We keep getting asked to bury power cables that are already lying on the seabed, and hiring someone else's machine is eating the margin. I'd like our own tracked seabed trencher: it drives along the cable, cuts a trench and lays the cable in the bottom. We'd build two a year, and I want each to cost us under €4 million to build.

The cables are up to 250 mm thick and must never be bent tighter than a 3.3 m radius. We never get a free end, so the machine has to pick the cable up in mid-length, with up to 2 t of it hanging, and let it go again the same way, with no divers. The trench must be at least 1.8 m deep and no wider than 0.7 m. Ground runs from sand to stiff clay with stones in it, and I'd like 150 m an hour in the clay. It's soft on top, so keep the average ground pressure under 35 kPa in the water. Between jobs it should do at least 1.5 km/h.

It works fully under water (IP68), down to 100 m. The ship gives us 3,300 V and 860 kW for the motors, through an armoured umbilical 60 mm thick with fibres in it. The crane picks the machine up on one hook and can take 50 t, and the deck cradle takes 6.2 m of width. If one power unit dies down there, the machine must still be able to lift its tools and let go of the cable.

The designer's answer:

## What the ground and the crane ask for

I take 46 t as the design mass. That is 451 kN in air and, for steel, about 392 kN in water. Three cases size the structure:

- **Lift in a sea.** At twice the weight, 902 kN hangs on one eye.
- **A stone under one end of a track shoe.** It carries a quarter of the weight in water, 98 kN.
- **Steering with the tool in the ground.** I assume a side load of 45 kN, with peaks of 90 kN.

## Getting a cable in without an end

This problem shapes the whole frame. The cable must come in from below and from one side.

| Choice | Taken | What loses, and why |
|---|---|---|
| Way in for the cable | Open lane under the right half | A closed frame needs a cut end. A removable beam means remaking a structural joint at 100 m |
| Digging tool | Chain on a boom | A wheel for 1.8 m needs that radius plus half a hub, so about 4 m across, and the cable must climb over it. Water jets wash sand but do not cut stiff clay |
| Cutter support | One arm, on the left | A second arm would close the lane |
| Structure | Welded plate and hollow section | Castings need patterns that two machines a year never pay back |

Two portals join the tracks. Their low cross beams stop short, leaving 320 mm between the capped ends. Head beams of 400 x 250 x 20 mm bridge the gap 2.1 m above the seabed.

Two grab arms, one ahead and one astern, scoop the cable up through the lane. They swing it over a low trough wall, through a slot 425 mm high. Hoses that cross the vehicle stay above the lane.

## A cable path over a running chain

The cable runs through a bellmouth, a trough and a slide on the boom, then under a depressor. Where the cable bears, the floors of all four are rolled to at least 3.3 m. The slide's base is also the guard over the chain's return run, which keeps the cable off the running picks.

The boom is 3.66 m between centres and works at 45° down. Its nose lies 1.63 m below the seabed and the picks reach 0.42 m further, so the trench is 2.05 m deep. The outermost picks lean outward and cut 635 mm wide.

The chain drive gives 22 kN m at 11.9 rad/s, or 261 kW. At 150 m/h the cut is 195 m³/h, which leaves 4.8 MJ for each cubic metre.

## Holding the boom from one side

The arm is a box on a 120 mm pin. Its outer bushes stand 428 mm apart, between the side plates of a closed box welded to the rear portal. A side load of 90 kN at half the trench's depth acts 4.1 m from the pin and puts about 860 kN on each end bush: 110 MPa on 120 x 65 mm of bronze. At 45 kN it is 55 MPa. This comes of the open lane; whether the bronze bears it is still open.

## What each axis needs and gets

Cylinder figures are at 210 bar and the shortest lever. Tool masses are estimates.

| Axis | Needs | Gets |
|---|---|---|
| Tracks | 61 kN of chain reaction + 78 kN rolling (a fifth of the weight) | 2 x 32 kN m / 0.299 m = 214 kN |
| Tool lift | under 240 kN m, with all 5 t taken at the nose | 422 kN x 1.19 m = 503 kN m |
| Boom pitch | 49 kN x 1.83 m = 90 kN m | 369 kN x 0.37 m = 136 kN m |
| Depressor | 58 kN m lowered, under 58 x 1.41 = 82 as it swings out | 429 kN x 0.218 m = 93 kN m |
| Each grab | 1 t of cable and 0.25 t of arm at up to 2.52 m = 31 kN m | 113 kN x 0.316 m = 35.7 kN m |
| Each hook | 9.8 kN x 0.83 m = 8.1 kN m | 11 kN m |

At work the depressor floats, so its weight alone presses on the cable.

## Standing on soft ground and on stones

Each track bears on 4.44 x 1.5 m. The average pressure is 392 / 13.3 = 29 kPa. When digging, the full chain pull presses down with 61 kN more, which makes 34. If all 2 t of cable bears on the machine as well, its 20 kN make 35.5. Shoes 1.4 m wide would make 36 even without the cable.

A shoe overhangs its chain by 0.65 m. With 98 kN at 0.55 m from the link, a bare 12 mm plate (section modulus 5,200 mm³) would see over 10,000 MPa. A welded 35 x 73 mm grouser raises the modulus to 60,300 mm³ and brings the stress to 890 MPa, which wear steel of 450 HB (yield about 1,200) bears and S355 does not. A 30 mm grouser would leave 1,020 MPa. The two far shoe bolts may see 53.9 kN m / 0.185 m / 2 = 146 kN each, just under the 147 kN proof load of M20 class 8.8: larger ones are to be worked out.

## Materials and processes for two a year

| Pieces | Material | Process and what it asks |
|---|---|---|
| Frames, arm, boom, hood, trough | S355 plate | Cut, folded or rolled, welded; pin bores opened in line afterwards |
| Beams, posts, truss | S355 hollow section | Sawn; openings for the big sections 3 mm wider than these |
| Hoops, stern rails, hooks | S355 tube | Bent |
| Shoes, sprockets, pick carriers, wear strips | Wear steel 450 HB | Cut and drilled; shoes and carriers welded warm |
| Trunnion, bosses | S355 hollow bar | Turned; fits ground after welding |
| Pins | 42CrMo4, nickel-plated | Turned |
| Bushes | Phosphor bronze | Turned, ground for the press fit |
| Water pipes | Stainless 316 | Bent or sawn; flanges welded on |
| Electronics pod | Aluminium 6061-T6 | Turned, O-ring caps |

The large hollow sections are open or drilled to flood. Sealed, the 16 mm wall of a cross beam would already carry about 260 MPa at 100 m (1 MPa x 368² / (2 x 16²)).

The cost aim also decides the bought parts: catalogue track chains, final drives, cylinders and a planetary drum gearbox.

## Oil, water and wires

Two 355 kW packs give 1,500 l/min. The cutter, dredge pump and both tracks take at most 630 + 135 + 380 = 1,145 l/min. The packs share one pressure line, so either can raise the tools, and a hot stab serves if both die.

Two 75 kW pumps feed jets that flush the trench floor, and the dredge pump throws spoil aside. Hoses run inside the frame, with slack loops at the pivots. The controls sit in the pod and have their own transformer.

## Building and servicing it

1. Weld, face and bore the chassis; fit the lifting gear and grabs.
2. Build both track units aside, then dowel and bolt them on.
3. Mount the dredge pump, lift cylinder and deck units.
4. Build the cutter complete with its arm and put it in place, then the depressor; only then drive in the pivot pins, because the left one carries both.
5. Fit pipes, pod, sensors, umbilical and guard hoops.

The cutter sprockets are in halves and change with the gearbox in place. Pick carriers come off with four screws each.

## Check against the brief

| Target | Verdict |
|---|---|
| Two a year, under €4 million | Not costed, which must be done before release; plate weldments and catalogue drives serve it |
| Width 6.2 m | Met: 5.51 m over the hoops |
| Crane 50 t | To be weighed before the first lift: 46 t design mass; a sum of the parts gives about 44.7 t before oil and hoses, and stronger head-beam corners will add to it |
| Trench 1.8 m deep, 0.7 m wide | Met: 2.05 m and 0.635 m |
| Cable 250 mm, bend 3.3 m | Met where the cable bears on the guide floors; at the hooks, the low wall's top, the bellmouth's 6° side flare and the 7.5° step from trough to slide, none of them curved to 3.3 m, to be worked out from the cable's stiffness and tested; if it fails, they need curved saddles |
| Pick up and release 2 t in mid-length | Torque met with 1 t on each hook, and at most 1.19 t on one; their sharing and the handling to be tested, above all with very taut or very soft cable |
| 150 m/h in stiff clay | To be tested, stones included; the tracks' 139 kN also ask 139 / 13.3 = 10 kPa of shear strength from the soft top, which a soil survey must show |
| Average pressure 35 kPa | Met at 46 t without the cable: 29 kPa standing, and 34 by the sum above when digging with full chain pull. Just missed, at 35.5, when all 2 t of cable bears on it as well: until the shoes are wider, the pilot must then hold the chain to 85% of its pull, which makes 34.8. Both passes hang on the weighing. Stowed, the rear edge may see about 50. Digging is still to be tested |
| 1.5 km/h | Met: 1.98 km/h |
| 3,300 V, 860 kW | Voltage met; power missed at full load: 2 x 355 + 2 x 75 kW is already 860 kW of shaft power, and losses come on top; controls add up to 5 kVA. The ship must allow for this, or the packs' limiters be set lower |
| 60 mm umbilical | Entry met: 80 mm with bend restrictor; whether the umbilical has 15 power cores for the five circuits is to be asked |
| 100 m, IP68 | To be tested: the pod tube sees only about 7.5 MPa, but the seals are unproven |
| One power unit dead | Provided for; to be tested |

Weak spots, all still open:

- **Lifting.** Twice the weight is 92 t. An 85 t shackle would cover that only up to a machine of 42.5 t, so the shackle is alloy steel for 120 t and its links are for 95 t, enough for a machine of 47.5 t, in the size that the eye and the tower's opening take. The head-beam corners miss: they may reach about 400 MPa locally in that lift, which is past yield. Before release I must work out how the load divides between the two portals, the corners must be strengthened to stay well below yield at twice 46 t, and the lift be proof-loaded, or the machine could drop on the deck crew. The model does not have the stronger corners yet.
- **Steering.** Peaks put 110 MPa on the arm bushes. The bronze's limit must be checked before release, and the bushes lengthened or the pin thickened if it is lower; either way, the pilot should turn gently with the boom down.
- **Laying.** The heel releases the cable 0.18 m above the floor, and its own weight must do the rest. Whether it gets down before sand runs in under it is to be tested.

design.py (build123d, millimetres) builds the pieces and their assembly, and ends with product, the parts list, where each made piece names the folder of its shop programs. Its other words: bodies: what moves as one, the first standing still; joins: how the copies of a body hold; joints: a tree, each at 0 in the pose drawn; loops: pins that close a linkage; couples: gears, screws, belts and cables; rolls: how it runs on the floor; cables: drawn only; order: each copy with the way it comes from, and how far; show: about six seconds of the product at work; along: threaded on before the wire is fixed; digs: goes into the ground; yearly: how many are made in a year; spec: the ratings, loads, sizes and flows of such a product; drives: what moves each axis; tools: tool points with their payload; tolerances: datums, sizes and fits that matter, by piece. Part 1 of 6:

FILE: design.py
"""Seabed cable trencher: two tracks, a chain cutter and a cable depressor. x is to its right, y forward, z up."""

import math
from collections import namedtuple

from build123d import *


SIDES = (-1, 1)  # left, right
CLEAR = {3: 3.4, 8: 9, 12: 13.5, 16: 17.5, 20: 22, 24: 26, 36: 39}  # ISO 273 medium holes
HEX = {12: (18, 7.5), 16: (24, 10), 20: (30, 12.5), 24: (36, 15), 36: (55, 22.5)}  # ISO 4017 flats and head height
PITCH = {3: 0.5, 8: 1.25, 12: 1.75, 16: 2, 20: 2.5, 24: 3, 36: 4, 80: 6}
SINK_D, SUNK_BY = 29, 1.06  # the countersink for an ISO 10642 M12 screw, and how deep its head lies
FIT_UP, SMALL_FIT, TUBE_FIT = 0.3, 1.5, 3  # how much wider an opening is than the turned piece, the small tube and the big rolled section that is welded into it
DOWEL = (30, 50)  # ISO 2338; its holes are reamed through both plates together
DOWELS = {"Mount dowel": DOWEL, "Bearer dowel": DOWEL}
FLOOD_D, FLOOD_AT = 25, 120  # the sea fills every closed section, which it would otherwise crush
TRENCH_DEPTH = 2051  # heights count from the seabed under the tracks, which lies so far above the floor of the trench

# Tracks
TRACK_X, TRACK_PITCH, TRACK_TEETH = 1730, 228.6, 8
SHOE_L, SHOE_W, SHOE_T, SHOE_H, GROUSER_T, SHOE_BEVEL, MUD_SLOT, MUD_SLOT_Y = 1500, 216, 12, 85, 35, (60, 20), (64, 24), 60
LINK_H, LINK_IN, LINK_OUT, LINK_BUSH = 100, 55, 105, 70
SHOE_BOLTS = [(x, y) for x in (-80, 80) for y in (-45, 45)]
SPROCKET_R = TRACK_PITCH / 2 / math.sin(math.pi / TRACK_TEETH)
SPROCKET = (-2360, SHOE_H + LINK_H / 2 + SPROCKET_R * math.cos(math.pi / TRACK_TEETH))
SPROCKET_TIP, SPROCKET_T, HUB_D, HUB_PCD, DRIVE_PILOT, DRIVE_PCD = 315, 60, 340, 395, 300, 370
HUB_BOLTS, DRIVE_BOLTS, DRIVE_PORTS, DOUBLER_T, DOUBLER_END = 16, 20, 128, 50, -1480
IDLER, IDLER_R, ROLLER_R = (2685, 740), 250, 100
BOTTOM_ROLLERS = [(-1700 + 540 * k, SHOE_H + LINK_H + ROLLER_R) for k in range(8)]
TOP_ROLLERS = [(500, 875), (-1600, 825)]
ROLLER_HALF, COLLAR_TOP, COLLAR_T, COLLAR_BOLT, SEAT = 135, 40, 30, (168, 75), (60, 40, 220)
FRAME_HALF, FRAME_T, FRAME_Z = 200, 20, (200, 940)  # inside of the track frames and of the boom
TRACK_BOX, TRACK_BOX_Y, TRACK_BOX_Z = (400, 250, 12), -1950, 555

# Take-up of both idlers and of the cutter's nose, about the wheel's axle
FORK_X, FORK_T, FORK_H, FORK_BACK, YOKE_T = 176, 20, 160, 400, 80
AXLE_HALF, HAND_HOLE, GREASE_VALVE_Y = 174, 140, -630
GUIDE, GUIDE_Y, GUIDE_PLAY = (25, 30), (-550, 150), 1
THRUST_Y, THRUST_T, THRUST_H, RECOIL_BOLT_X = -1100, 40, 380, 140
COVER_T, COVER_NOTCH, COVER_NOTCH_HALF, COVER_NOTCH_R = 30, -385, 140, 60  # the idler runs in the notch
TAKE_UP, TAKE_UP_WEAR, AXLE_BOLT, AXLE_SLOT = 100, 50, 36, 85  # travel back from the taut chain, and on as the chain wears

# Chassis: two portals, each open under its right half. Through this lane a cable that lies on the seabed is lifted in, and let out again
CROSS_Y, CROSS_Z, CROSS, MOUNT_T, MOUNT = (-600, 1170), 600, (400, 300, 16), 30, (560, 440)
LANE_X, CROSS_END, CAP_T = (350, 650), 320, 10
MOUNT_X = TRACK_X - FRAME_HALF - FRAME_T - 2 * MOUNT_T
MOUNT_BOLTS, MOUNT_DOWELS = [(y, z) for y in (-240, 0, 240) for z in (-185, 0, 185) if y or z], [(-240, 95), (240, 95)]
POST_X, POST, HEAD_BEAM, HEAD_Z = 800, (250, 400, 20), (400, 250, 20), 2100
POST_IN, POST_OUT, POST_Z, ROOF_Z = POST_X - POST[0] / 2, POST_X + POST[0] / 2, CROSS_Z + CROSS[1] / 2, HEAD_Z + HEAD_BEAM[1]
HEAD_CAP_T, HEAD_CAP_FLOOD_Z = 20, -80
HEAD_MID, PORTAL_BACK = HEAD_Z + HEAD_BEAM[1] / 2, CROSS_Y[0] - POST[1] / 2
BEAM_X, DECK_BEAM, DECK_BEAM_Y, DECK_BEAM_Z = 1000, (150, 200, 12), (-2400, 2500), 1320
BEAM_OUT = BEAM_X + DECK_BEAM[0] / 2
UPPER, UPPER_Z, TOP_BEAM_Y, SIDE_BEAM_X, SIDE_BEAM_Y = (150, 150, 12.5), 1980, (-1600, 1295), 2220, (-780, 1050)
FRONT_TIE = (200, 200, 12.5)
SPINE_X, SPINE_T, NOSE_Y, PIVOT_BRACKET_T = 315, 25, 2550, 40
SPINE_FOOT, SPINE_WINDOW_Y, SPINE_WINDOW_TOP = [(-1420, 1480), (NOSE_Y, 890)], [(-300, 880), (1470, 2260)], 2270
LASHING_X, LASHING_Y, LASHING_T = (-840, -690, -540), -1440, 20
STATIONS = [2080 - 910 * k for k in range(5)]
OUTRIGGER, OUTRIGGER_END, PAD_T = (140, 140, 8), 2500, 20
STERN_Y = -2250
RAIL_X, RAIL_Y, RAIL_Z, RAIL_END, RAIL_BEND, GUARD = 2440, (-2620, -1900, 2400), 1300, 1020, 200, (90, 8)
RAIL_COLLAR, RAIL_COLLAR_L = (108, 8), 70
DECK_X, DECK_Y, DECK_T = (BEAM_OUT + 15, 2380), (-2570, 2300), 16
DECK_Z = RAIL_Z + OUTRIGGER[1] / 2 + DECK_T
HOOP_X, HOOP_Z, FOOT, FOOT_T, FOOT_BOLT = 2710, 560, (200, 140), 12, 75
REAR_GUARD, REAR_GUARD_Y, REAR_GUARD_BEND, GUARD_FOOT, GUARD_BOLT = (140, 10), -2200, 340, (250, 160), 100
CORNER_X, CORNER_T, CORNER_HOOP_Z, UMBILICAL_Z, UMBILICAL_WAY = (2140, 2380), 12, 1920, 2200, (1630, 2130)
CORNER_SKIN = [(1750, DECK_Z + 5), (1750, 1800), (1950, 2000), (1950, 2350), (1700, 2350), (SIDE_BEAM_Y[1], 2080), (SIDE_BEAM_Y[1], 1850), (1250, 1700), (1250, DECK_Z + 5)]
CORNER_WINDOW, CORNER_WINDOW_AT = (140, 180), 170
SHELF_X, SHELF_Y, SHELF_Z, SHELF_T, STRAINER = (BEAM_X, SIDE_BEAM_X), (100, 860), 2210, 12, (1790, 480)
HOSE_RAIL, HOSE_RAIL_Y, HOSE_RAIL_Z = (25, 285), (1170, -380, -760), 1886

# Tower and front portal
BASE_T, BASE_HALF, TOWER_T, TOWER_TOP = 20, 440, 15, 3470
TOWER_Z = ROOF_Z + BASE_T
TOWER_BACK = [(-50, TOWER_Z), (-250, 2730), (-640, 3200), (-1170, TOWER_TOP)]
TOWER_FRONT, TOWER_LEAN, RIB, RIB_Y = 1640, 37, (100, 100, 6), (1540, 520)
STAY_Y, STAY_LEAN, STAY_L, CHEVRON, CHEVRON_L, CHEVRON_X = 0, 32, 900, 48, 270, 90
# One eye sits astride each head beam: the rear one, over the stowed vehicle's centre of gravity, lifts it, and the front one tows it
EYE, EYE_T, EYE_D, EYE_R, EYE_LEG, EYE_FOOT, WELD_ROOM, WIRE_RISE = (-150, 2520), 90, 86, 130, 80, HEAD_Z + 40, 40, 16
SHACKLE_BAR, SHACKLE_PIN, SHACKLE_THREAD, SHACKLE_INSIDE = 75, 83, 80, (127, 286)  # an alloy steel dee shackle for 120 t
MASTER_BAR, MASTER_INSIDE, CHUTE_SLOT, CHUTE_SLOT_PAST = 70, (500, 250), 160, 300  # the master link stands in a slot of the tower's back
CHUTE_WAY, CHUTE_WAY_Y, HOOK_LINK_AT, HOOK_LINK_DIP = (320, 250), -768, 28, 21  # the hook link lies in the tower; drawn up, it takes the crane's hook 290 above the rim
PORTAL_X, PORTAL_Y, PORTAL_TOP, BRACE, BRACE_Z, BRACE_DIP, BRACE_L = 265, 2480, 3100, (70, 70, 5), (3050, 2920), 8, 1430
VISOR, VISOR_W = [(PORTAL_Y - RIB[0] / 2, 2860), (2320, 2860), (2200, 2700)], 780

# Cable way: an open trough, a slide on the boom, and the depressor's guide; where the cable bears, none is bent tighter than it may be
CABLE_D, CABLE_BEND, WAY_T, WAY_HALF = 250, 3300, 10, 225
TROUGH_KNEE, TROUGH_SLOPES, TROUGH_TAIL = (-1390, 1660), (8.5, 11), 620
WALL_HS, WALL_TOPS, WALL_BEND, COPING = (400, 170), (1900, 1645), 500, 30  # the cable comes in over the low right wall's round coping, by a slot 425 high
TROUGH_RIB_Y, TROUGH_RIB_T, TROUGH_RIB_DEPTHS, TROUGH_RIB_H = [2480 - 700 * k for k in range(5)], 20, (160, 60), 280
APRON_HALF, APRON_LEG, APRON_TURN, WING_FLARE, WING_LIFT, LIP = 310, 425, 14, 6, 0.1, (50, 600)
WING_H, LIP_POST_L = WALL_HS[1] + COPING, 310
WING_SENSOR, PROBE = (200, 1160), (30, 1.5, 60)  # the cable sensors' thread, pitch and length
HEEL_GUIDE = [(-7510, -1620), (-6350, -1450, CABLE_BEND), (-4160, 800)]

# Pins, each in a fork of two plates, held by a keeper
MAIN_PIN, RAM_PIN, GRAB_PIN = 120, 80, 50
RAM_GAP, RAM_LUG, GRAB_GAP, GRAB_LUG, LUG_H, GRAB_LUG_H = EYE_T, 25, 50, 15, 160, 120
PIN_PLAY, PIN_OUT, KEEPER, KEEPER_T, KEEPER_DEPTH, KEEPER_BOLT = 0.25, 22, (120, 40), 10, 10, 40
BUSH_FLANGE, BUSH_WALL, BUSH_TIGHT, BUSH_L = 5, 10, 0.1, 65
PIVOT_BOSS_L, GREASE_AT = 74, 22
NIPPLE, NIPPLE_PITCH, NIPPLE_L, GREASE_D = 10, 1, 10, 6  # DIN 71412 A, and the drilling through a bush
BARREL_FROM, PORT_BLOCK, PORT_FROM = 75, (60, 60, 120), 80  # from a cylinder's base pin to its barrel, and from there to its ports

# Tool arm, on the left only: the cable passes on the cutter's right
PIVOT, HEAD = (-1700, 2240), (-2190, 960)
ARM_X, ARM_GAP, PIVOT_BOSS, HEAD_BOSS, JOURNAL = 515, 230, 200, 296, 240
ARM_IN, ARM_OUT, ARM_TOP_R, ARM_HEAD_R = ARM_X - ARM_GAP / 2 - RAM_LUG, ARM_X + ARM_GAP / 2, 140, 215
# The doubled spine and the left cheek are the sides of a closed box, which takes the boom's side loads into the rear portal
BOX_T, BOX_END, BOX_Z, BOX_LAP, BOX_WAY, BOX_WAY_D = 20, -1505, (HEAD_Z + 40, ROOF_Z), 340, (-440, -1150), 130
CHEEK_X, CHEEK_T, CHEEK_R, CHEEK_FOOT, BOX_IN = 865, 50, 150, 1830, SPINE_X + SPINE_T + BOX_T
# On the right, two ties and their end plate close the pivot bracket and the hood cheek to a box, which takes the hood's load into the post
HOOD_CHEEK_X, HOOD_TIE_X, HOOD_TIE_Z = POST_IN - RAM_LUG, SPINE_X + PIVOT_BRACKET_T, (BOX_Z[0], 2290)
ARM_ENDS = (BOX_IN + 1 + BUSH_FLANGE, CHEEK_X - 1 - BUSH_FLANGE)  # of its bosses on the main pin
SHOULDER_X, SHOULDER_WAY, SHOULDER_KNEE, SHOULDER_L, GUSSET_T = 825, 262, 240, 660, 15  # the shoulder props the long boss's outer end
ARM_BACK = [(-2045, 1955), (-2615, 1645), (-2565, 1370), (-2715, 1070)]
ARM_HOLES = {(-2040, 1830): 60, (-2460, 1520): 100, (-2420, 1050): 60}  # the lowest lies clear of the head's boss
ARM_KNEE, ARM_WEBS, ARM_WEB_WAY, ARM_WEB_L = (-1545, 1850), [(-1755, 1920), (-1560, 1845)], 252, 820
ARM_TIE_AT, ARM_TIE_WAY, ARM_TIE_L = (-1559, 1850), 93, 390
LIFT_BASE, LIFT_EYE = (CROSS_Y[0], POST_Z + LUG_H), (-1750, 930)

# Cutter, about the head shaft, with the boom along -y
BOOM_DIP, CUT_PITCH, CUT_TEETH, CUT_LINKS = 45, 114.3, 14, 32
BOOM_L, CUT_R = CUT_LINKS * CUT_PITCH, CUT_PITCH / 2 / math.sin(math.pi / CUT_TEETH)
STRAND_X, CUT_LINK_H, CUT_LINK_W, CUT_ROLLER, CUT_PAD, CUT_TIP, CUT_SPROCKET_T = 115, 64, 110, 57, 56, 280, 40
CARRIER, CARRIER_T, CUT_PAD_L, PICK_Y = (600, 160), 25, 140, -70
CARRIER_BOLT_Y, DRIVE_BOSS = (-40, 40), (40, 20)  # a boss on each pad of the chain drives the carrier; its screws only hold it down
PICK_ROWS = [(-36, 36), (-72, 72), (-158, 158), (-197, 0, 197), (-236, 236), (0,)]
GAUGE_X, GAUGE_LEAN = 276, 25
BOOM_HALF_H, BOOM_SKIN_T, BOOM_Y, STRIP = 240, 15, (-330, 300 - BOOM_L), (100, 15)
BOOM_SKIN_Z = CUT_R - CUT_LINK_H / 2 - 0.3 - STRIP[1] - BOOM_SKIN_T
STRIP_SCREWS = [BOOM_Y[0] - 85 - 715 * k for k in range(5)]
SADDLE, SADDLE_Y, SADDLE_X = (300, 400, 16), -620, (-605, 240)
FRAME_OUT = FRAME_HALF + FRAME_T
TRUNNION_CHEEK_T, TRUNNION_CHEEK_R, TRUNNION_CHEEK_END = 129.5, 280, -900  # it is ground from 130 plate
HORN, HORN_R, HORN_KEEPER = (-450, 425), 95, 300  # horn and pitch rod stand out beside the top of the chain

# Cutter head. A planetary gearbox inside the sprockets carries them on its own bearings, behind its own face seal. The motor drives it through the trunnion, by a shaft that floats on its splines
GEAR_RATIO, GEAR_HUB, GEAR_END, GEAR_FLANGE, GEAR_PCD, GEAR_BOLTS, GEAR_INPUT = 29.5, 300, 215, (410, 40), 355, 20, 90
SPINDLE_D, SPINDLE_END, SPINDLE_FLANGE, SPINDLE_PILOT, SPINDLE_PCD, SPINDLE_BOLTS = 220, 100, (540, 30), (200, 20), 480, 16
TRUNNION_D, TRUNNION_BORE, MOTOR_FLANGE, MOTOR_FLANGE_BORE, MOTOR_FLANGE_PCD, MOTOR_SPIGOT = 260, 110, (290, 35), 80, 212, 25
FLANGE_RING, FLANGE_GROOVE = (100, 5), (102, 6.8, 9)  # root, width and distance from the shoulder
OIL_PLUG, OIL_WAY, OIL_WAY_Z, OIL_SPOT = (16, 1.5, 12), 8, 12, (22, 1)  # thread, pitch and length; the drilling behind it; the spot face for its sealing ring, DIN 3852-1
MOTOR_PILOT, MOTOR_SQUARE, MOTOR_PCD, MOTOR_SHOULDER = (180, 10), (208, 25), 224, 40  # ISO 3019-2, 180 B4
MOTOR_BEND, MOTOR_PORTS = 40, (70, -105, 150)
SPLINE, SPLINE_FLANK, SPLINE_D, SPLINE_L, NECK = (2.5, 18, 0.8), 20, 49.5, 55, (42, 20)  # NF E 22-141, 50 x 18 x 2.5: module, teeth and shift
SLEEVE_D, SLEEVE_WEB, SHAFT_TAP_L, END_FLOAT = 72, 12, 26, 1  # the shaft floats so far, between the floor of the gearbox's input and the sleeve's web
DRUM_X, SPROCKET_GAP = STRAND_X - CUT_SPROCKET_T / 2, 2

# Cable slide: a closed box, whose floor is the guard over the chain's return run from the head to beyond the nose. It is bolted to the horn
SLIDE_HALF, SLIDE_TAIL, SLIDE_NOSE, SLIDE_SLOPES, SLIDE_LIP = 180, (-3950, 520), 490, (26.5, 80), 260  # its nose curls round the head, under the trough's end
SLIDE_TAPER, SLIDE_WALL_FROM, SLIDE_WALL_RAMP, SLIDE_WALL_HS = 6.5, -1750, 800, (250, 125)  # the rear hook passes ahead of the walls, and the cable over the right one
CHAIN_GUARD_Z, CHAIN_GUARD_HALF, CHAIN_GUARD_STEP = 480, 305, -2100  # 13 narrower a side than the cut
BEARER, BEARER_AT, BEARER_END, BEARER_FLANGE = (250, 150, 12), (-725, 565), 190, (400, 300)
BEARER_BOLTS = [(BEARER_AT[0] + y, BEARER_AT[1] + z) for y in (-165, 0, 165) for z in (-115, 0, 115) if y or z]
BEARER_DOWELS = [(BEARER_AT[0] + y, BEARER_AT[1] + 115) for y in (-82, 82)]
STOP_BAR, STOP_Y, STOP_Z = (85, 50), -3820, 630  # the depressor's left heel lands on it; with the boom steeper than at work, the left plate lands on the bearer, clear of the picks

# Hood and depressor
HOOD_X, HOOD_T, BLADE_T, SKIN_T, HOOD_BOSS_X = 245, 20, 15, 12, SPINE_X - 1 - BUSH_FLANGE - PIVOT_BOSS_L
BLADE_X = HOOD_X - BLADE_T
HOOD_BACK = [(-2400, 2390), (-2860, 2440), (-3190, 1750)]
HOOD_HOLES, HOOD_VENTS = [(-2450, 2200), (-2600, 2170), (-2790, 2120), (-2860, 1850)], [(x, 150 + 220 * k) for x in (-150, 150) for k in range(3)]
HOOD_TOP = [(-1480, 2300, 40), (-1790, 2610, 60), (-2200, 2300)]
HOOD_FOOT = [(-2710, 1730), (-2500, 1950), (-1490, 1910)]
DEPRESSOR_RISE, HOOD_RING = 40, 140  # raised so far, its right side leaves the lane open
HOOD_BEAM, HOOD_BEAM_AT, HOOD_EYE = (160, 160, 12.5), (-2050, 2200), (-1790, 2500)
HOOD_TUBE = (PIVOT_BOSS, 20)
HOOD_BASE = (PORTAL_BACK - LUG_H, HEAD_MID)
ROOF = [(-3150, 1590), (-4030, 920), (-5350, 160), (-6900, -250)]
BLADE_TOP, BLADE_EDGE = [(-1490, 2080), (-2950, 2080)], [(-4750, -650), (-2720, 1380), (-2400, 1500), (-1490, 1620)]
BLADE_RIB, BLADE_RIB_FROM, BLADE_RIB_DIP = (30, 490), (-2535, 1905), 45
WASH_BAR, WASH_BAR_Y, WASH_BAR_TURN, NOZZLE_D, NOZZLES = (100, 6), (-4560, -1860), 30, 20, [-4510 + 80 * k for k in range(6)]  # along the boom; the jets pass behind the chain guard and the picks
FIN_T, FIN_BACK, CHORD, WEB = 10, [(-3080, 2430), (-3480, 1760), (-3950, 1050), (-4680, 575)], (80, 6), (50, 4)
CHORD_FROM, CHORD_DIP, CHORD_L = (-2990, 2380), 34, 4560
RUNGS, RUNG_LUG = [(-5620, 215), (-5730, 165)], 12

# Grab arms, one ahead of the portals and one astern; each swings a hook of round tube up the lane, and over the cable way
GRAB_REACH, GRAB_Z, GRAB_RISE, GRAB_L, GRAB_HORN = 340, 950, 7, 2000, (450, 150)
GRAB_BOSS, GRAB_BUSH_L, BRACKET_T = 110, 45, 20
GRAB_BOSS_L = POST[0] - 2 * (BUSH_FLANGE + 1)
WRIST_T, WRIST_D, WRIST_L, WRIST_PCD, TINE_PCD, TINE_T, WRIST_BOLTS = 20, 200, 340, 250, 150, 50, 8
TINE, HOOK_DROP, HOOK_BEND, HOOK_FINGER, TINE_SLOT, TINE_TIP_L = (114, 10), 780, 230, 50, (130, 330), 70

# Water pipes, DN100, with EN 1092 PN16 flanges; DN150 for the spoil
PIPE, PIPE_BEND, PIPE_Y, PIPE_Z, FLANGE = (114.3, 6), 260, -1500, 2630, (220, 180, 22, 116)  # across, bolt circle, thickness and socket
GASKET_T, GASKET_GAP, SOCKET_FLOOR = 3, 2.5, 4  # free, and bolted up; each pipe ends on the floor of its flange's socket
PIPE_JOINTS, PIPE_END, BRANCH_X, BRANCH, WATER_VALVE_L = (-1630, 800), (1140, 2030), -1360, (76, 5), 180
CHECK_L, ORIFICE, ORIFICE_L = 64, (24, 5), 40  # EN 558 series 16; the orifice, across and thick, passes 50 m3/h at 14 bar
ARCH_X, ARCH_Y, ARCH_DIP, ARCH_LEG = (2000, 1010), -1900, 55, 230
SPOIL, SPOIL_BEND, SPOIL_FLANGE, SPOIL_Z = (168, 7), 280, (285, 240, 24, 170.5), 1720
SCOOP, SCOOP_HALF = [(-1750, 560), (-1470, 330, 110), (-1930, 130)], 300  # it faces the cutting run, where that throws up its spoil
SUCTION_KNEE, SUCTION_MOUTH = (-810, -1130), (-1660, 350)
DUCT_X, DUCT_AT, DUCT_D, DUCT_L, DUCT_T, DUCT_POST, DUCT_POST_X = -2280, (-2090, 1790), 720, 400, 8, (140, 80, 10), -2140
DREDGE_X = -1400

# Deck units: middle and foot bolts
PUMP, PUMP_Z, PUMP_END, UNIT_FOOT_T = (2010, 0), 255, -1030, 24
PUMP_FEET = [(x, y) for x in (-275, 275) for y in (-450, 650)]
PACK, PACK_FEET = (1400, 0), [(x, y) for x in (-275, 275) for y in (-200, 850)]
VALVES, VALVE_FEET = (1380, 1750), [(x, y) for x in (-190, 190) for y in (-400, 400)]
JUNCTION, JUNCTION_FEET = (1890, 1750), [(x, y) for x in (-120, 120) for y in (-400, 400)]
FILTER, FILTER_FEET, FILTER_H = (2120, -2020), [(x, y) for x in (-200, 200) for y in (-270, 270)], 235
DREDGE_FEET = [(x, y) for x in (-110, 110) for y in (-260, 260)]
STRAINER_FEET = [(x, y) for x in (-275, 275) for y in (-275, 275)]
TANK_X, TANK_FEET, RESERVOIR_D, TRANSFORMER_D = 180, [(x, y) for x in (-70, 70) for y in CROSS_Y], 380, 280
UNIT_SOCKET, VALVE_SOCKET, LEVEL_SOCKET = (36, 40), (160, 205, 420), (0, 870, 323)  # wet-mate connectors on the units
COMPENSATOR_X, COMPENSATOR_BOLT, COMPENSATOR_Z = 1240, 110, 215
ANODE_Y, ANODE_BOLT = (-1165, 260, 1800), 230
SENSOR_X, SENSOR_Y, REAR_SENSOR, SENSOR_BOLT = {"Beacon": -140, "Sonar": 0, "Lamp": 140, "Camera": 390}, 2400, (390, -710), 60

# Electronics pod, about its axis
POD_D, POD_BORE, POD_L, POD_PCD, POD_CAP, POD_SPIGOT, POD_Z, POD_FOOT_T = 280, 240, 560, 260, 30, 25, 165, 8
POD_RING, POD_GROOVE = (230, 5), (232, 6.8, 9)  # root, width and distance from the shoulder
# Each kind of connector has a shell of its own: thread, pitch, flange, length and places. 20 mm is free round each, for the spanner and the locking sleeve
Plug = namedtuple("Plug", "d pitch flange length points")
PLUGS = {"Power plug": Plug(20, 1.5, 32, 50, [(-26, -5)]), "Fibre plug": Plug(16, 1.5, 28, 60, [(26, -5)]),
         "Left loom plug": Plug(36, 1.5, 56, 80, [(90, -5)]), "Right loom plug": Plug(36, 1.5, 56, 80, [(-90, -5)]),
         "Pod plug": Plug(12, 1.5, 22, 40, [(44 * (k - (count - 1) / 2), y) for count, y in ((4, 52), (3, 90)) for k in range(count)])}
POD_PLUGS, PLUG_THREAD_L = [at for kind in PLUGS.values() for at in kind.points], 25
POD_FOOT_BOLTS, TRAY_SCREWS = [(-50, -85), (50, -85)], [(-20, -55), (20, -55)]
TRAY_W, TRAY_L, TRAY_T, TRAY_Y, TRAY_GUIDE_T, TONGUE_W = 180, 509, 3, -25, 4, 140
BOARD, BOARD_T, BOARD_HOLES, BOARD_Z, SPACER = (160, 110), 1.6, [(x, y) for x in (-75, 0, 75) for y in (-50, 50)], (95, 210, 325, 440), 10
SOCKETS = {"supply": (-62, 38), "bus": (62, -18), "sensors": (40, -46), "valves": (38, 45)}
MODULE_Z, MODULE_SCREW = (99, 254, 409), 70


def polar(r, degrees, centre=(0, 0)):
    return centre[0] + r * math.cos(math.radians(degrees)), centre[1] + r * math.sin(math.radians(degrees))


def circle_of(count, diameter, centre=(0, 0), start=None):
    """Points of a bolt circle, which straddle the axes unless a start is given."""
    return [polar(diameter / 2, (180 / count if start is None else start) + 360 * k / count, centre) for k in range(count)]


def heading(a, b):
    return math.degrees(math.atan2(b[1] - a[1], b[0] - a[0]))


def rounded(corners, radii, closed=False):
    """A wire of lines and arcs through corners, each rounded by its radius."""
    points, turns, edges = [Vector(*c) for c in corners], [], []
    for k, (p, r) in enumerate(zip(points, radii)):
        if r:
            back, ahead = (points[k - 1] - p).normalized(), (points[(k + 1) % len(points)] - p).normalized()
            half = math.radians(back.get_angle(ahead)) / 2
            turns.append((p + back * (r / math.tan(half)), p + (back + ahead).normalized() * (r / math.sin(half) - r), p + ahead * (r / math.tan(half))))
        else:
            turns.append((p,))
    for a, b in zip(turns, turns[1:] + turns[:1] * closed):
        edges += [Edge.make_line(a[-1], b[0])] + ([Edge.make_three_point_arc(*b)] if len(b) == 3 else [])
    return Wire(edges)


def outline(corners):
    """The face within corners (a, b) or (a, b, radius)."""
    return Face(rounded([c[:2] for c in corners], [c[2] if len(c) > 2 else 0 for c in corners], closed=True))


def wrapped(circles):
    """The face that a string encloses, laid counter-clockwise round circles (a, b, radius) and corners (a, b)."""
    circles, runs, edges = [(*c, 0)[:3] for c in circles], [], []
    for a, b in zip(circles, circles[1:] + circles[:1]):
        normal = heading(a, b) - math.degrees(math.asin((b[2] - a[2]) / math.dist(a[:2], b[:2]))) - 90
        runs.append((Vector(polar(a[2], normal, a)), Vector(polar(b[2], normal, b))))
    for (p, q), (ahead, _) in zip(runs, runs[1:] + runs[:1]):
        edges += [Edge.make_line(p, q)] + ([Edge.make_tangent_arc(q, (q - p).normalized(), ahead)] if (ahead - q).length > 1e-6 else [])
    return Face(Wire(edges))


def turn_at(line, k):
    """Degrees by which a line of points turns left at its k-th."""
    return (heading(line[k], line[k + 1]) - heading(line[k - 1], line[k]) + 180) % 360 - 180


def folds(line, t):
    """The line with an inside radius at each corner: its own, or three thicknesses."""
    return [line[0], *[(*c, 3 * t)[:3] for c in line[1:-1]], line[-1]]


def folded(line, t):
    """Section of a plate of thickness t that lies to the left of the line."""
    line = folds(line, t)
    near, far = [line[0]], [polar(t, heading(line[0], line[1]) + 90, line[0])]
    for k in range(1, len(line) - 1):
        turn, r = turn_at(line, k), line[k][2]
        near.append((*line[k][:2], r + t * (turn > 0)))
        far.append((*polar(t / math.cos(math.radians(turn / 2)), heading(line[k - 1], line[k]) + 90 + turn / 2, line[k]), r + t * (turn < 0)))
    return outline(near + [line[-1], polar(t, heading(line[-2], line[-1]) + 90, line[-1])] + far[::-1])


def edge_of(line, t):
    """Corners of a side plate's edge that follows the right-hand face of a folded plate."""
    line = folds(line, t)
    return [line[0], *[(*line[k][:2], line[k][2] + t * (turn_at(line, k) > 0)) for k in range(1, len(line) - 1)], line[-1]]


def on_bend(line, t):
    """The middle of a plate's one bend, on its right-hand face: y along the line, z into the plate."""
    half = turn_at(line, 1) / 2
    r, way = line[1][2] + t * (half > 0), heading(*line[:2]) + half
    return Pos(0, *polar(r / math.cos(math.radians(half)) - r, way + math.copysign(90, half), line[1])) * Rot(way, 0, 0)


def holes(points, d):
    """Round holes in the open sketch."""
    with Locations(*points):
        Circle(d / 2, mode=Mode.SUBTRACT)


def drill(plane, points, d, depth):
    """Flat-bottomed holes in the open part, against the normal of the plane."""
    with Locations(*[plane.location * Pos(*p) for p in points]):
        Cylinder(d / 2, depth, align=(Align.CENTER, Align.CENTER, Align.MAX), mode=Mode.SUBTRACT)


def keeper_bolts(centre, pin, way):
    """The two bolts of the keeper that lies on that side of a pin."""
    middle = polar(pin / 2 - KEEPER_DEPTH + KEEPER[1] / 2, way, centre)
    return [polar(KEEPER_BOLT, way + turn, middle) for turn in (-90, 90)]


def pin_seat(centre, pin, way):
    """A pin's bore in the open sketch, with the tapped holes for its keeper."""
    holes([centre], pin)
    holes(keeper_bolts(centre, pin, way), 12)


def section(size):
    """A hollow section in the open sketch: (width, height, wall) or (diameter, wall)."""
    if len(size) == 3:
        RectangleRounded(size[0], size[1], 2 * size[2])
        RectangleRounded(size[0] - 2 * size[2], size[1] - 2 * size[2], size[2], mode=Mode.SUBTRACT)
    else:
        Circle(size[0] / 2)
        Circle(size[0] / 2 - size[1], mode=Mode.SUBTRACT)


def above(at, play):
    """The middle of an opening with that much play, whose lower edge carries what is welded into it."""
    return at[0], at[1] + (play - FIT_UP) / 2


def window(size, at, turn=0):
    """The opening for a rectangular section, in the open sketch."""
    with Locations(above(at, TUBE_FIT)):
        RectangleRounded(size[0] + TUBE_FIT, size[1] + TUBE_FIT, 2 * size[2], rotation=turn, mode=Mode.SUBTRACT)


def tube_holes(points, d, play=TUBE_FIT):
    """The openings for round tubes, in the open sketch."""
    holes([above(at, play) for at in points], d + play)


def sawn(size, length, start=0, end=0):
    """A length of hollow section along z; each cut rises toward +y by its angle."""
    reach = max(size)
    with BuildPart() as bar:
        with BuildSketch(Plane.XY.offset(-reach)):
            section(size)
        extrude(amount=length + 2 * reach)
        split(bisect_by=Plane((0, 0, 0), z_dir=(0, *polar(1, 90 + start))), keep=Keep.TOP)
        split(bisect_by=Plane((0, 0, length), z_dir=(0, *polar(1, 90 + end))), keep=Keep.BOTTOM)
    return bar.part


def round_bar(d, length):
    with BuildPart() as rod:
        Cylinder(d / 2, length, align=(Align.CENTER, Align.CENTER, Align.MIN))
    return rod.part


def flooded(size, length, start=0, end=0):
    """A length of hollow section whose ends will be closed, with a flood hole through both walls."""
    with BuildPart() as bar:
        add(sawn(size, length, start, end))
        drill(Plane((0, max(size), FLOOD_AT), z_dir=(0, 1, 0)), [(0, 0)], FLOOD_D, 2 * max(size))
    return bar.part


def bent(size, corners, radii):
    """A tube through corners, bent to those radii."""
    path = rounded(corners, [0, *radii, 0])
    with BuildPart() as tube:
        with BuildSketch(Plane(corners[0], z_dir=Vector(corners[1]) - Vector(corners[0]))):
            section(size)
        sweep(path=path)
    return tube.part


def strip(line, width, t):
    """A folded or rolled plate, its width centred on x."""
    with BuildPart() as plate:
        with BuildSketch(Plane.YZ):
            add(folded(line, t))
        extrude(amount=width / 2, both=True)
    return plate.part


def turned(profile):
    """A piece turned about z from its half section (radius, z)."""
    with BuildPart() as piece:
        with BuildSketch(Plane.XZ):
            add(outline(profile))
        revolve(axis=Axis.Z)
    return piece.part


def stepped(*steps, bore=0):
    """Half section of a stepped cylinder; each step is (diameter, from, to)."""
    return [(bore / 2, steps[0][1]), *[(d / 2, z) for d, *ends in steps for z in ends], (bore / 2, steps[-1][2])]


def sleeve(d, bore, length, edge=1):
    """Half section of a ring with chamfered edges."""
    r, ri = d / 2, bore / 2
    return [(ri + edge, 0), (r - edge, 0), (r, edge), (r, length - edge), (r - edge, length), (ri + edge, length), (ri, length - edge), (ri, edge)]


def flanged(bore, length):
    """Half section of a bronze bush, its flange under z = 0."""
    r, ri, rf = bore / 2 + BUSH_WALL + BUSH_TIGHT / 2, bore / 2, bore / 2 + 2.5 * BUSH_WALL
    return [(ri + 1, -BUSH_FLANGE), (rf, -BUSH_FLANGE), (rf, 0), (r, 0), (r, length - 1), (r - 1, length), (ri + 1, length), (ri, length - 1), (ri, 1 - BUSH_FLANGE)]


def socketed(size, pipe):
    """Half section of a pipe's flange, its face at z = 0."""
    (d, _, t, socket), bore = size, pipe[0] / 2 - pipe[1]
    return [(bore, 0), (d / 2 - 1, 0), (d / 2, 1), (d / 2, t - 1), (d / 2 - 1, t), (socket / 2 + 1, t), (socket / 2, t - 1), (socket / 2, SOCKET_FLOOR), (bore, SOCKET_FLOOR)]


def lid(d, t, bore, spigot):
    """Half section of a lid that lies under z = 0, its spigot above."""
    return [(0, -t), (d / 2 - 2, -t), (d / 2, 2 - t), (d / 2, 0), (bore / 2 - 0.05, 0), (bore / 2 - 0.05, spigot - 2), (bore / 2 - 2.05, spigot), (0, spigot)]


def pin_profile(d, span):
    """Half section of a pin that is flush at z = -span and stands out above z = 0; the play comes off the pin."""
    r = (d - PIN_PLAY) / 2
    return [(0, -span), (r - 2, -span), (r, 2 - span), (r, PIN_OUT - 2), (r - 2, PIN_OUT), (0, PIN_OUT)]


def spline_teeth(root, tip, play):
    """Involute outline of the cutter drive's splines between those radii, each flank moved out by play."""
    (module, teeth, shift), flank = SPLINE, math.radians(SPLINE_FLANK)
    roll = lambda r: math.tan(a := math.acos(module * teeth / 2 * math.cos(flank) / r)) - a
    half = lambda r: math.degrees((math.pi / 2 + 2 * shift * math.tan(flank)) / teeth + roll(module * teeth / 2) - roll(r) + play / r)
    radii = [root + (tip - root) * k / 3 for k in range(4)]
    return outline([polar(r, 360 * k / teeth + way * half(r)) for k in range(teeth) for way in SIDES for r in radii[::-way]])


def toothed(tip, pitch_r, teeth, roller, start):
    """A sprocket's outline in the open sketch."""
    Circle(tip)
    with PolarLocations(pitch_r, teeth, start_angle=start):
        add(wrapped([(0.5, 0, roller / 2 + 0.5), (roller, -roller * 1.1), (roller, roller * 1.1)]), mode=Mode.SUBTRACT)


def track_pins():
    """Where the chain's pins lie when it is drawn taut from the sprocket, forward under the rollers and back."""
    seats = [polar(SPROCKET_R, 112.5 + 360 * k / TRACK_TEETH, SPROCKET) for k in range(5)]
    wheels = [(*w, r + LINK_H / 2) for w, r in [(BOTTOM_ROLLERS[-1], ROLLER_R), (IDLER, IDLER_R), *[(w, ROLLER_R) for w in TOP_ROLLERS]]] + [(*seats[0], 0)]
    pins, way = list(seats), 0
    while way < 180 or math.dist(pins[-1], seats[0]) > 2 * TRACK_PITCH:
        way += min((heading(pins[-1], w) - math.degrees(math.asin(min(1, w[2] / math.dist(pins[-1], w[:2])))) - way + 1) % 360 - 1 for w in wheels)
        pins.append(polar(TRACK_PITCH, way, pins[-1]))
    sag = math.degrees(math.acos(math.dist(pins[-1], seats[0]) / 2 / TRACK_PITCH))
    return pins + [polar(TRACK_PITCH, heading(pins[-1], seats[0]) + sag, pins[-1])]


def cutter_pins():
    """The cutter chain's pins, from the nose along the cutting run."""
    half = [(-BOOM_L + CUT_PITCH * k, -CUT_R) for k in range(CUT_LINKS)] + [polar(CUT_R, 360 * k / CUT_TEETH - 90) for k in range(CUT_TEETH // 2)]
    return half + [(-BOOM_L - y, -z) for y, z in half]


def links(pins):
    """The middle of each link: y along the chain, z toward its wheels."""
    return [Pos(0, (a[0] + b[0]) / 2, (a[1] + b[1]) / 2) * Rot(heading(a, b), 0, 0) for a, b in zip(pins, pins[1:] + pins[:1])]


def hoop_path(top_x, top_z, top_bend):
    """A hoop from its foot on the track frame to its upper foot."""
    return [(TRACK_X + FRAME_HALF + FRAME_T + FOOT_T, 0, HOOP_Z), (HOOP_X, 0, HOOP_Z), (HOOP_X, 0, top_z), (top_x + FOOT_T, 0, top_z)], [420, top_bend]


def crossing(start, way, a, b):
    """Where the line from start in that direction meets the line through a and b."""
    across = lambda angle, p, q: (q[0] - p[0]) * math.sin(math.radians(angle)) - (q[1] - p[1]) * math.cos(math.radians(angle))
    return polar(across(heading(a, b), start, a) / math.sin(math.radians(heading(a, b) - way)), way, start)


def level(start, way, z):
    """Where the line from start in that direction reaches that height."""
    return crossing(start, way, (0, z), (1, z))


def trough_at(y):
    """The point of the trough's long slope at that y."""
    return crossing(TROUGH_KNEE, -TROUGH_SLOPES[0], (y, 0), (y, 1))


def swung(point, degrees, about):
    """Where a point of a link lies in the side view, with the link turned about its origin, which is at that place."""
    return polar(math.hypot(*point), heading((0, 0), point) + degrees, about)


def web_tube(foot_y, seat, way):
    """A truss tube that stands on the line seat: its foot, direction, length to the chord's axis and bevel."""
    foot = crossing((foot_y, 0), 90, *seat)
    return foot, way, math.dist(foot, crossing(foot, way, CHORD_FROM, CHORD_TO)), (heading(*seat) - way + 180) % 180 - 90


# Sizes that follow from those above
TRACK_LINKS, CUTTER_LINKS = links(track_pins()), links(cutter_pins())
PITCH_EYE = swung(HORN, BOOM_DIP, HEAD)
GRAB_WAYS = (1, -1)  # front, rear
GRAB_PIVOTS, GRAB_BASES = [[(y + way * reach, z) for y, way in zip(CROSS_Y[::-1], GRAB_WAYS)] for reach, z in ((GRAB_REACH, GRAB_Z), (HEAD_BEAM[0] / 2 + GRAB_LUG_H, HEAD_MID))]
GRAB_EYES = [swung((way * GRAB_HORN[0], GRAB_HORN[1]), way * GRAB_RISE, pivot) for way, pivot in zip(GRAB_WAYS, GRAB_PIVOTS)]

# Track units
TRACK_BOX_L = IDLER[0] + THRUST_Y - THRUST_T - TRACK_BOX_Y
RECOIL_L = -THRUST_Y - FORK_BACK + 10
SLOT_L = TAKE_UP + TAKE_UP_WEAR
SLOT_Y = TAKE_UP_WEAR - SLOT_L / 2
SHIM_T = FORK_X - AXLE_HALF

# Chassis and guards
SPINE_OUT = SPINE_X + SPINE_T
UPPER_OUT = SIDE_BEAM_X + UPPER[0] / 2
CROSS_L, STUB_L, FRONT_TIE_L = MOUNT_X + CROSS_END, MOUNT_X - LANE_X[1] - CAP_T, POST_OUT - SPINE_OUT
UPPER_TIE_L, STERN_BEAM_L = SIDE_BEAM_X - BEAM_X - UPPER[0], RAIL_X - GUARD[0] / 2 - BEAM_OUT
COLLAR_Z = above((0, RAIL_Z), RAIL_COLLAR[0] - 2 * RAIL_COLLAR[1] - GUARD[0])[1]
RAIL_PATH = [(0, RAIL_Y[1], 0), (0, RAIL_Y[0], 0), (RAIL_END - RAIL_X, RAIL_Y[0], 0)], [RAIL_BEND]
REAR_GUARD_PATH = [(0, TOP_BEAM_Y[0] - PAD_T - FOOT_T, UPPER_Z), (0, REAR_GUARD_Y, UPPER_Z), (0, REAR_GUARD_Y, DECK_BEAM_Z + DECK_BEAM[1] / 2 + PAD_T + FOOT_T)], [REAR_GUARD_BEND]
TALL_HOOP_PATH = hoop_path(UPPER_OUT + PAD_T, UPPER_Z, 300)
FRONT_HOOP_PATH = hoop_path(CORNER_X[1] + PAD_T, CORNER_HOOP_Z, 240)
LOW_HOOP_PATH = hoop_path(OUTRIGGER_END + PAD_T, RAIL_Z, 160)
DREDGE = (-DREDGE_X, DUCT_AT[0])
POD_REACH = POD_L / 2 + POD_CAP + 55
POD_FEET = [(x, y) for x in (-70, 70) for y in (-POD_REACH, POD_REACH)]
SPINE_WINDOWS = [[*[(y, trough_at(y)[1] + TROUGH_RIB_H + 40, 70) for y in ends], *[(y, SPINE_WINDOW_TOP, 70) for y in ends[::-1]]] for ends in SPINE_WINDOW_Y]
CORNER_W = CORNER_X[1] - CORNER_X[0] - 2 * CORNER_T
CORNER_CAP = [(CORNER_SKIN[3][0], CORNER_SKIN[2][1] + 40), *CORNER_SKIN[3:6], (CORNER_SKIN[6][0], CORNER_SKIN[6][1] + 40)]
UMBILICAL_BOLTS = circle_of(4, 150)
SHELF = [(SHELF_X[1], UPPER_Z + UPPER[1] / 2), (SHELF_X[1], SHELF_Z), (SHELF_X[0], SHELF_Z), (SHELF_X[0], UPPER_Z + UPPER[1] / 2)]

# Tower and portal
TOWER_RISE = TOWER_TOP - TOWER_Z
TOWER_SHIFT = TOWER_RISE * math.tan(math.radians(TOWER_LEAN))
TOWER_OUT = SPINE_X + TOWER_T
CHUTE = [polar(15, heading(*TOWER_BACK[:2]), TOWER_BACK[0]), *TOWER_BACK[1:3], polar(30, heading(*TOWER_BACK[:1:-1]), TOWER_BACK[3])][::-1]
RIB_L = TOWER_RISE / math.cos(math.radians(TOWER_LEAN))
EYE_HALF = HEAD_BEAM[0] / 2 + EYE_LEG
EYES = [(y + EYE[0], EYE[1]) for y in CROSS_Y]

# Cable way and grab arms
TROUGH = [trough_at(NOSE_Y), (*TROUGH_KNEE, CABLE_BEND), polar(TROUGH_TAIL, 180 + TROUGH_SLOPES[1], TROUGH_KNEE)]
APRON_KNEE = polar(APRON_LEG, -TROUGH_SLOPES[0], TROUGH[0])
APRON = [polar(APRON_LEG, -TROUGH_SLOPES[0] - APRON_TURN, APRON_KNEE), (*APRON_KNEE, CABLE_BEND), TROUGH[0]]
COPING_KNEE = level((NOSE_Y, TROUGH[0][1] + WALL_HS[1]), -TROUGH_SLOPES[0], WALL_TOPS[1])
COPING_PATH = [(0, *at) for at in ((TROUGH[-1][0], WALL_TOPS[1] + COPING / 2), polar(COPING / 2 / math.cos(math.radians(TROUGH_SLOPES[0] / 2)), 90 - TROUGH_SLOPES[0] / 2, COPING_KNEE),
                                   polar(COPING / 2, 90 - TROUGH_SLOPES[0], polar(10, 180 - TROUGH_SLOPES[0], (NOSE_Y, TROUGH[0][1] + WALL_HS[1]))))], [WALL_BEND + COPING / 2]
WING_FOOT = [((y - NOSE_Y) / math.cos(math.radians(WING_FLARE)), z + WING_LIFT, *radius) for y, z, *radius in edge_of(APRON, WAY_T)]
SLIDE_TIP = polar(SLIDE_NOSE / math.cos(math.radians(SLIDE_SLOPES[1] - SLIDE_SLOPES[0]) / 2), 90 - sum(SLIDE_SLOPES) / 2)
SLIDE = [SLIDE_TAIL, (*crossing(SLIDE_TIP, -SLIDE_SLOPES[0], SLIDE_TAIL, polar(1, SLIDE_TAPER, SLIDE_TAIL)), CABLE_BEND), (*SLIDE_TIP, SLIDE_NOSE), polar(SLIDE_LIP, -SLIDE_SLOPES[1], SLIDE_TIP)]
SLIDE_WEB_X, SLIDE_WEB_Z = SLIDE_HALF - SKIN_T, CHAIN_GUARD_Z + WAY_T
HORN_IN = ARM_X - RAM_GAP / 2 - RAM_LUG
BEARER_L = HORN_IN - RAM_LUG + BEARER_END
GRAB_BUSH, GRAB_BOSS_PROFILE = flanged(GRAB_PIN, GRAB_BUSH_L), sleeve(GRAB_BOSS, GRAB_PIN + 2 * BUSH_WALL, GRAB_BOSS_L)
GRAB_WEB = [(130, -84), (GRAB_L, -66)]  # the lower web; the upper is its mirror image
SHANK_WAY = 270 - math.degrees(math.asin(HOOK_BEND / HOOK_DROP))
TINE_PATH = [(*at, 0) for at in (polar(TINE_SLOT[0], SHANK_WAY), level((0, 0), SHANK_WAY, -HOOK_DROP - HOOK_BEND), (HOOK_FINGER, -HOOK_DROP - HOOK_BEND))], [HOOK_BEND]
TINE_TIP = [(0, 0), (TINE[0] / 2 - 4, 0), (TINE[0] / 2, 4), (TINE[0] / 2, 25), (24, TINE_TIP_L - 6), (12, TINE_TIP_L), (0, TINE_TIP_L)]

# Pins, bushes and cylinders
MAIN_PIN_PROFILE = pin_profile(MAIN_PIN, CHEEK_X + CHEEK_T - HOOD_BOSS_X)
HOOD_PIN_PROFILE = pin_profile(MAIN_PIN, POST_IN - HOOD_BOSS_X)
RAM_PIN_PROFILE = pin_profile(RAM_PIN, RAM_GAP + 2 * RAM_LUG)
LONG_PIN_PROFILE = pin_profile(RAM_PIN, ARM_GAP + 2 * RAM_LUG)
GRAB_PIN_PROFILE = pin_profile(GRAB_PIN, GRAB_GAP + 2 * GRAB_LUG)
GRAB_PIVOT_PIN_PROFILE = pin_profile(GRAB_PIN, POST[0] + 2 * BRACKET_T)
PIVOT_BUSH, HEAD_BUSH = flanged(MAIN_PIN, BUSH_L), flanged(JOURNAL, BUSH_L)
# Each eye is (pin, width); shut is the length from pin to pin with the rod right in, and end that from the base pin to the gland; pins are the base's and the rod's, for each copy.
Ram = namedtuple("Ram", "bore rod stroke shut end base_eye rod_eye x pins")
RAM_EYE, GRAB_RAM_EYE, PITCH_GAP = (RAM_PIN, RAM_GAP - 2), (GRAB_PIN, GRAB_GAP - 2), 2 * (ARM_X - ARM_ENDS[0] - PIVOT_BOSS_L)
RAMS = {"Lift": Ram(160, 90, 680, 1145, 995, RAM_EYE, (RAM_PIN, ARM_GAP - 2), -ARM_X, [(LIFT_BASE, LIFT_EYE)]),
        "Pitch": Ram(180, 100, 560, 1265, 1085, (MAIN_PIN, PITCH_GAP - 2), RAM_EYE, -ARM_X, [(PIVOT, PITCH_EYE)]),
        "Depressor": Ram(180, 80, 220, 690, 540, RAM_EYE, RAM_EYE, 0, [(HOOD_BASE, HOOD_EYE)]),
        "Grab": Ram(100, 56, 410, 875, 725, GRAB_RAM_EYE, GRAB_RAM_EYE, POST_X, list(zip(GRAB_BASES, GRAB_EYES)))}

# Tool arm
PIVOT_BOSS_PROFILE = sleeve(PIVOT_BOSS, MAIN_PIN + 2 * BUSH_WALL, PIVOT_BOSS_L)
ARM_BOSS_X = ARM_X + PITCH_GAP / 2 + BUSH_FLANGE
ARM_BOSS_L, HEAD_BOSS_L = ARM_ENDS[1] - ARM_BOSS_X, 2 * (ARM_X - ARM_ENDS[0])
ARM_BOSS_PROFILE, HEAD_BOSS_PROFILE = sleeve(PIVOT_BOSS, MAIN_PIN + 2 * BUSH_WALL, ARM_BOSS_L), sleeve(HEAD_BOSS, JOURNAL + 2 * BUSH_WALL, HEAD_BOSS_L)
SHOULDER = [(-ARM_TOP_R, 0), (SHOULDER_KNEE, 0), (SHOULDER_L, ARM_OUT + RAM_LUG - SHOULDER_X)]

# Cutter
SADDLE_L = SADDLE_X[1] - SADDLE_X[0]

TRUNNION_STEP, TRUNNION_END = ARM_ENDS[0] - BUSH_FLANGE - 1, ARM_ENDS[0] + HEAD_BOSS_L + BUSH_FLANGE + 1
JOURNAL_D, PILOT_SEAT, PILOT_END = JOURNAL - 0.35, SPINDLE_PILOT[0] + 0.03, FRAME_OUT + SPINDLE_PILOT[1]  # the bushes close by 0.1 as they are pressed in
TRUNNION = [(PILOT_SEAT / 2, PILOT_END + 2), (PILOT_SEAT / 2, FRAME_OUT + 2), (PILOT_SEAT / 2 + 1, FRAME_OUT + 1), (TRUNNION_D / 2 - 1, FRAME_OUT + 1), (TRUNNION_D / 2, FRAME_OUT + 2), (TRUNNION_D / 2, TRUNNION_STEP),
            (JOURNAL_D / 2, TRUNNION_STEP), (JOURNAL_D / 2, TRUNNION_END - 2), (JOURNAL_D / 2 - 2, TRUNNION_END), (TRUNNION_BORE / 2 + 2, TRUNNION_END), (TRUNNION_BORE / 2, TRUNNION_END - 4), (TRUNNION_BORE / 2, PILOT_END + 2)]
MOTOR_FLANGE_PROFILE = [(MOTOR_FLANGE_BORE / 2, -MOTOR_SPIGOT), (TRUNNION_BORE / 2 - 2.05, -MOTOR_SPIGOT), (TRUNNION_BORE / 2 - 0.05, 2 - MOTOR_SPIGOT), (TRUNNION_BORE / 2 - 0.05, 0), (MOTOR_FLANGE[0] / 2, 0),
                        (MOTOR_FLANGE[0] / 2, MOTOR_FLANGE[1] - 2), (MOTOR_FLANGE[0] / 2 - 2, MOTOR_FLANGE[1]), (MOTOR_PILOT[0] / 2 + 1, MOTOR_FLANGE[1]), (MOTOR_PILOT[0] / 2, MOTOR_FLANGE[1] - 1),
                        (MOTOR_PILOT[0] / 2, MOTOR_FLANGE[1] - MOTOR_PILOT[1] - 1), (MOTOR_FLANGE_BORE / 2, MOTOR_FLANGE[1] - MOTOR_PILOT[1] - 1)]
MOTOR_X, MOTOR_SCREWS, FLANGE_SCREWS = TRUNNION_END + MOTOR_FLANGE[1], circle_of(4, MOTOR_PCD), circle_of(8, MOTOR_FLANGE_PCD)
OIL_SEAT = MOTOR_FLANGE[0] / 2 - OIL_SPOT[1]
SLEEVE_X, SLEEVE_HALF = MOTOR_X - MOTOR_SHOULDER - SPLINE_L - SLEEVE_WEB / 2, SPLINE_L + SLEEVE_WEB / 2 - END_FLOAT
SHAFT_X, SPLINE_BLANK = (PILOT_END - SPLINE_L + END_FLOAT / 2, SLEEVE_X - SLEEVE_WEB / 2 - END_FLOAT / 2), SPLINE[0] * (SPLINE[1] + 2 + 2 * SPLINE[2])
SPLINE_X, NECK_X = (SHAFT_X[0], SHAFT_X[1] - SPLINE_L), (SHAFT_X[0] + SPLINE_L, SHAFT_X[1] - SPLINE_L - NECK[1])  # where each begins
SHAFT = [(0, SHAFT_X[0]), (SPLINE_BLANK / 2 - 3, SHAFT_X[0]), (SPLINE_BLANK / 2, SHAFT_X[0] + 3), (SPLINE_BLANK / 2, SHAFT_X[1] - 3), (SPLINE_BLANK / 2 - 3, SHAFT_X[1]), (0, SHAFT_X[1])]
GEAR_HOLES, SPINDLE_HOLES = circle_of(GEAR_BOLTS, GEAR_PCD), circle_of(SPINDLE_BOLTS, SPINDLE_PCD)

# Hood and depressor
HOOD_W, BLADE_W = 2 * HOOD_X, 2 * BLADE_X
CHORD_TO = polar(CHORD_L, 180 + CHORD_DIP, CHORD_FROM)
WEB_TUBES = {"upright": web_tube(-4020, FIN_BACK[2:], 81), "diagonal": web_tube(-4130, FIN_BACK[2:], 180),
             "strut": web_tube(-5290, ROOF[1:3], 85), "stub": web_tube(-6380, ROOF[2:], 80)}
LANE_EDGE = polar(HOOD_RING, 270 + DEPRESSOR_RISE, PIVOT)
WASH_BAR_Z = swung((BLADE_EDGE[0][0] - HEAD[0], BLADE_EDGE[0][1] - HEAD[1]), -BOOM_DIP, (0, -WASH_BAR[0] / 2))[1]
WASH_BAR_PATH = [(*at, WASH_BAR_Z) for at in (*[(HOOD_X, y) for y in WASH_BAR_Y], polar(250, 90 - WASH_BAR_TURN, (HOOD_X, WASH_BAR_Y[1])))], [PIPE_BEND]
FIN_COVER = [polar(330, heading(*FIN_BACK[:2]), FIN_BACK[0]), *FIN_BACK[1:]]
RUNG_L = 2 * (HOOD_X + RUNG_LUG + 10)

# Water and spoil
PUMP_AXIS = DECK_Z + PUMP_Z
JOINT_HALF = GASKET_GAP / 2 + SOCKET_FLOOR  # from the middle of a joint to the end of each pipe
FILTER_TOP = DECK_Z + FILTER_H + 60
CHECK_END = PUMP_END - GASKET_GAP - CHECK_L
RISER_PATH = [(-PUMP[0], CHECK_END - GASKET_GAP - SOCKET_FLOOR, PUMP_AXIS), (-PUMP[0], PIPE_Y, PUMP_AXIS), (-PUMP[0], PIPE_Y, PIPE_Z), (PIPE_JOINTS[0] - JOINT_HALF, PIPE_Y, PIPE_Z)], [PIPE_BEND] * 2
ELBOW_PATH = [(PIPE_JOINTS[1] + JOINT_HALF, PIPE_Y, PIPE_Z), (PIPE_END[0], PIPE_Y, PIPE_Z), (PIPE_END[0], PIPE_Y, PIPE_END[1])], [PIPE_BEND]
ARCH_END = polar(ARCH_LEG, 180 + ARCH_DIP, (ARCH_X[1], PIPE_Z))
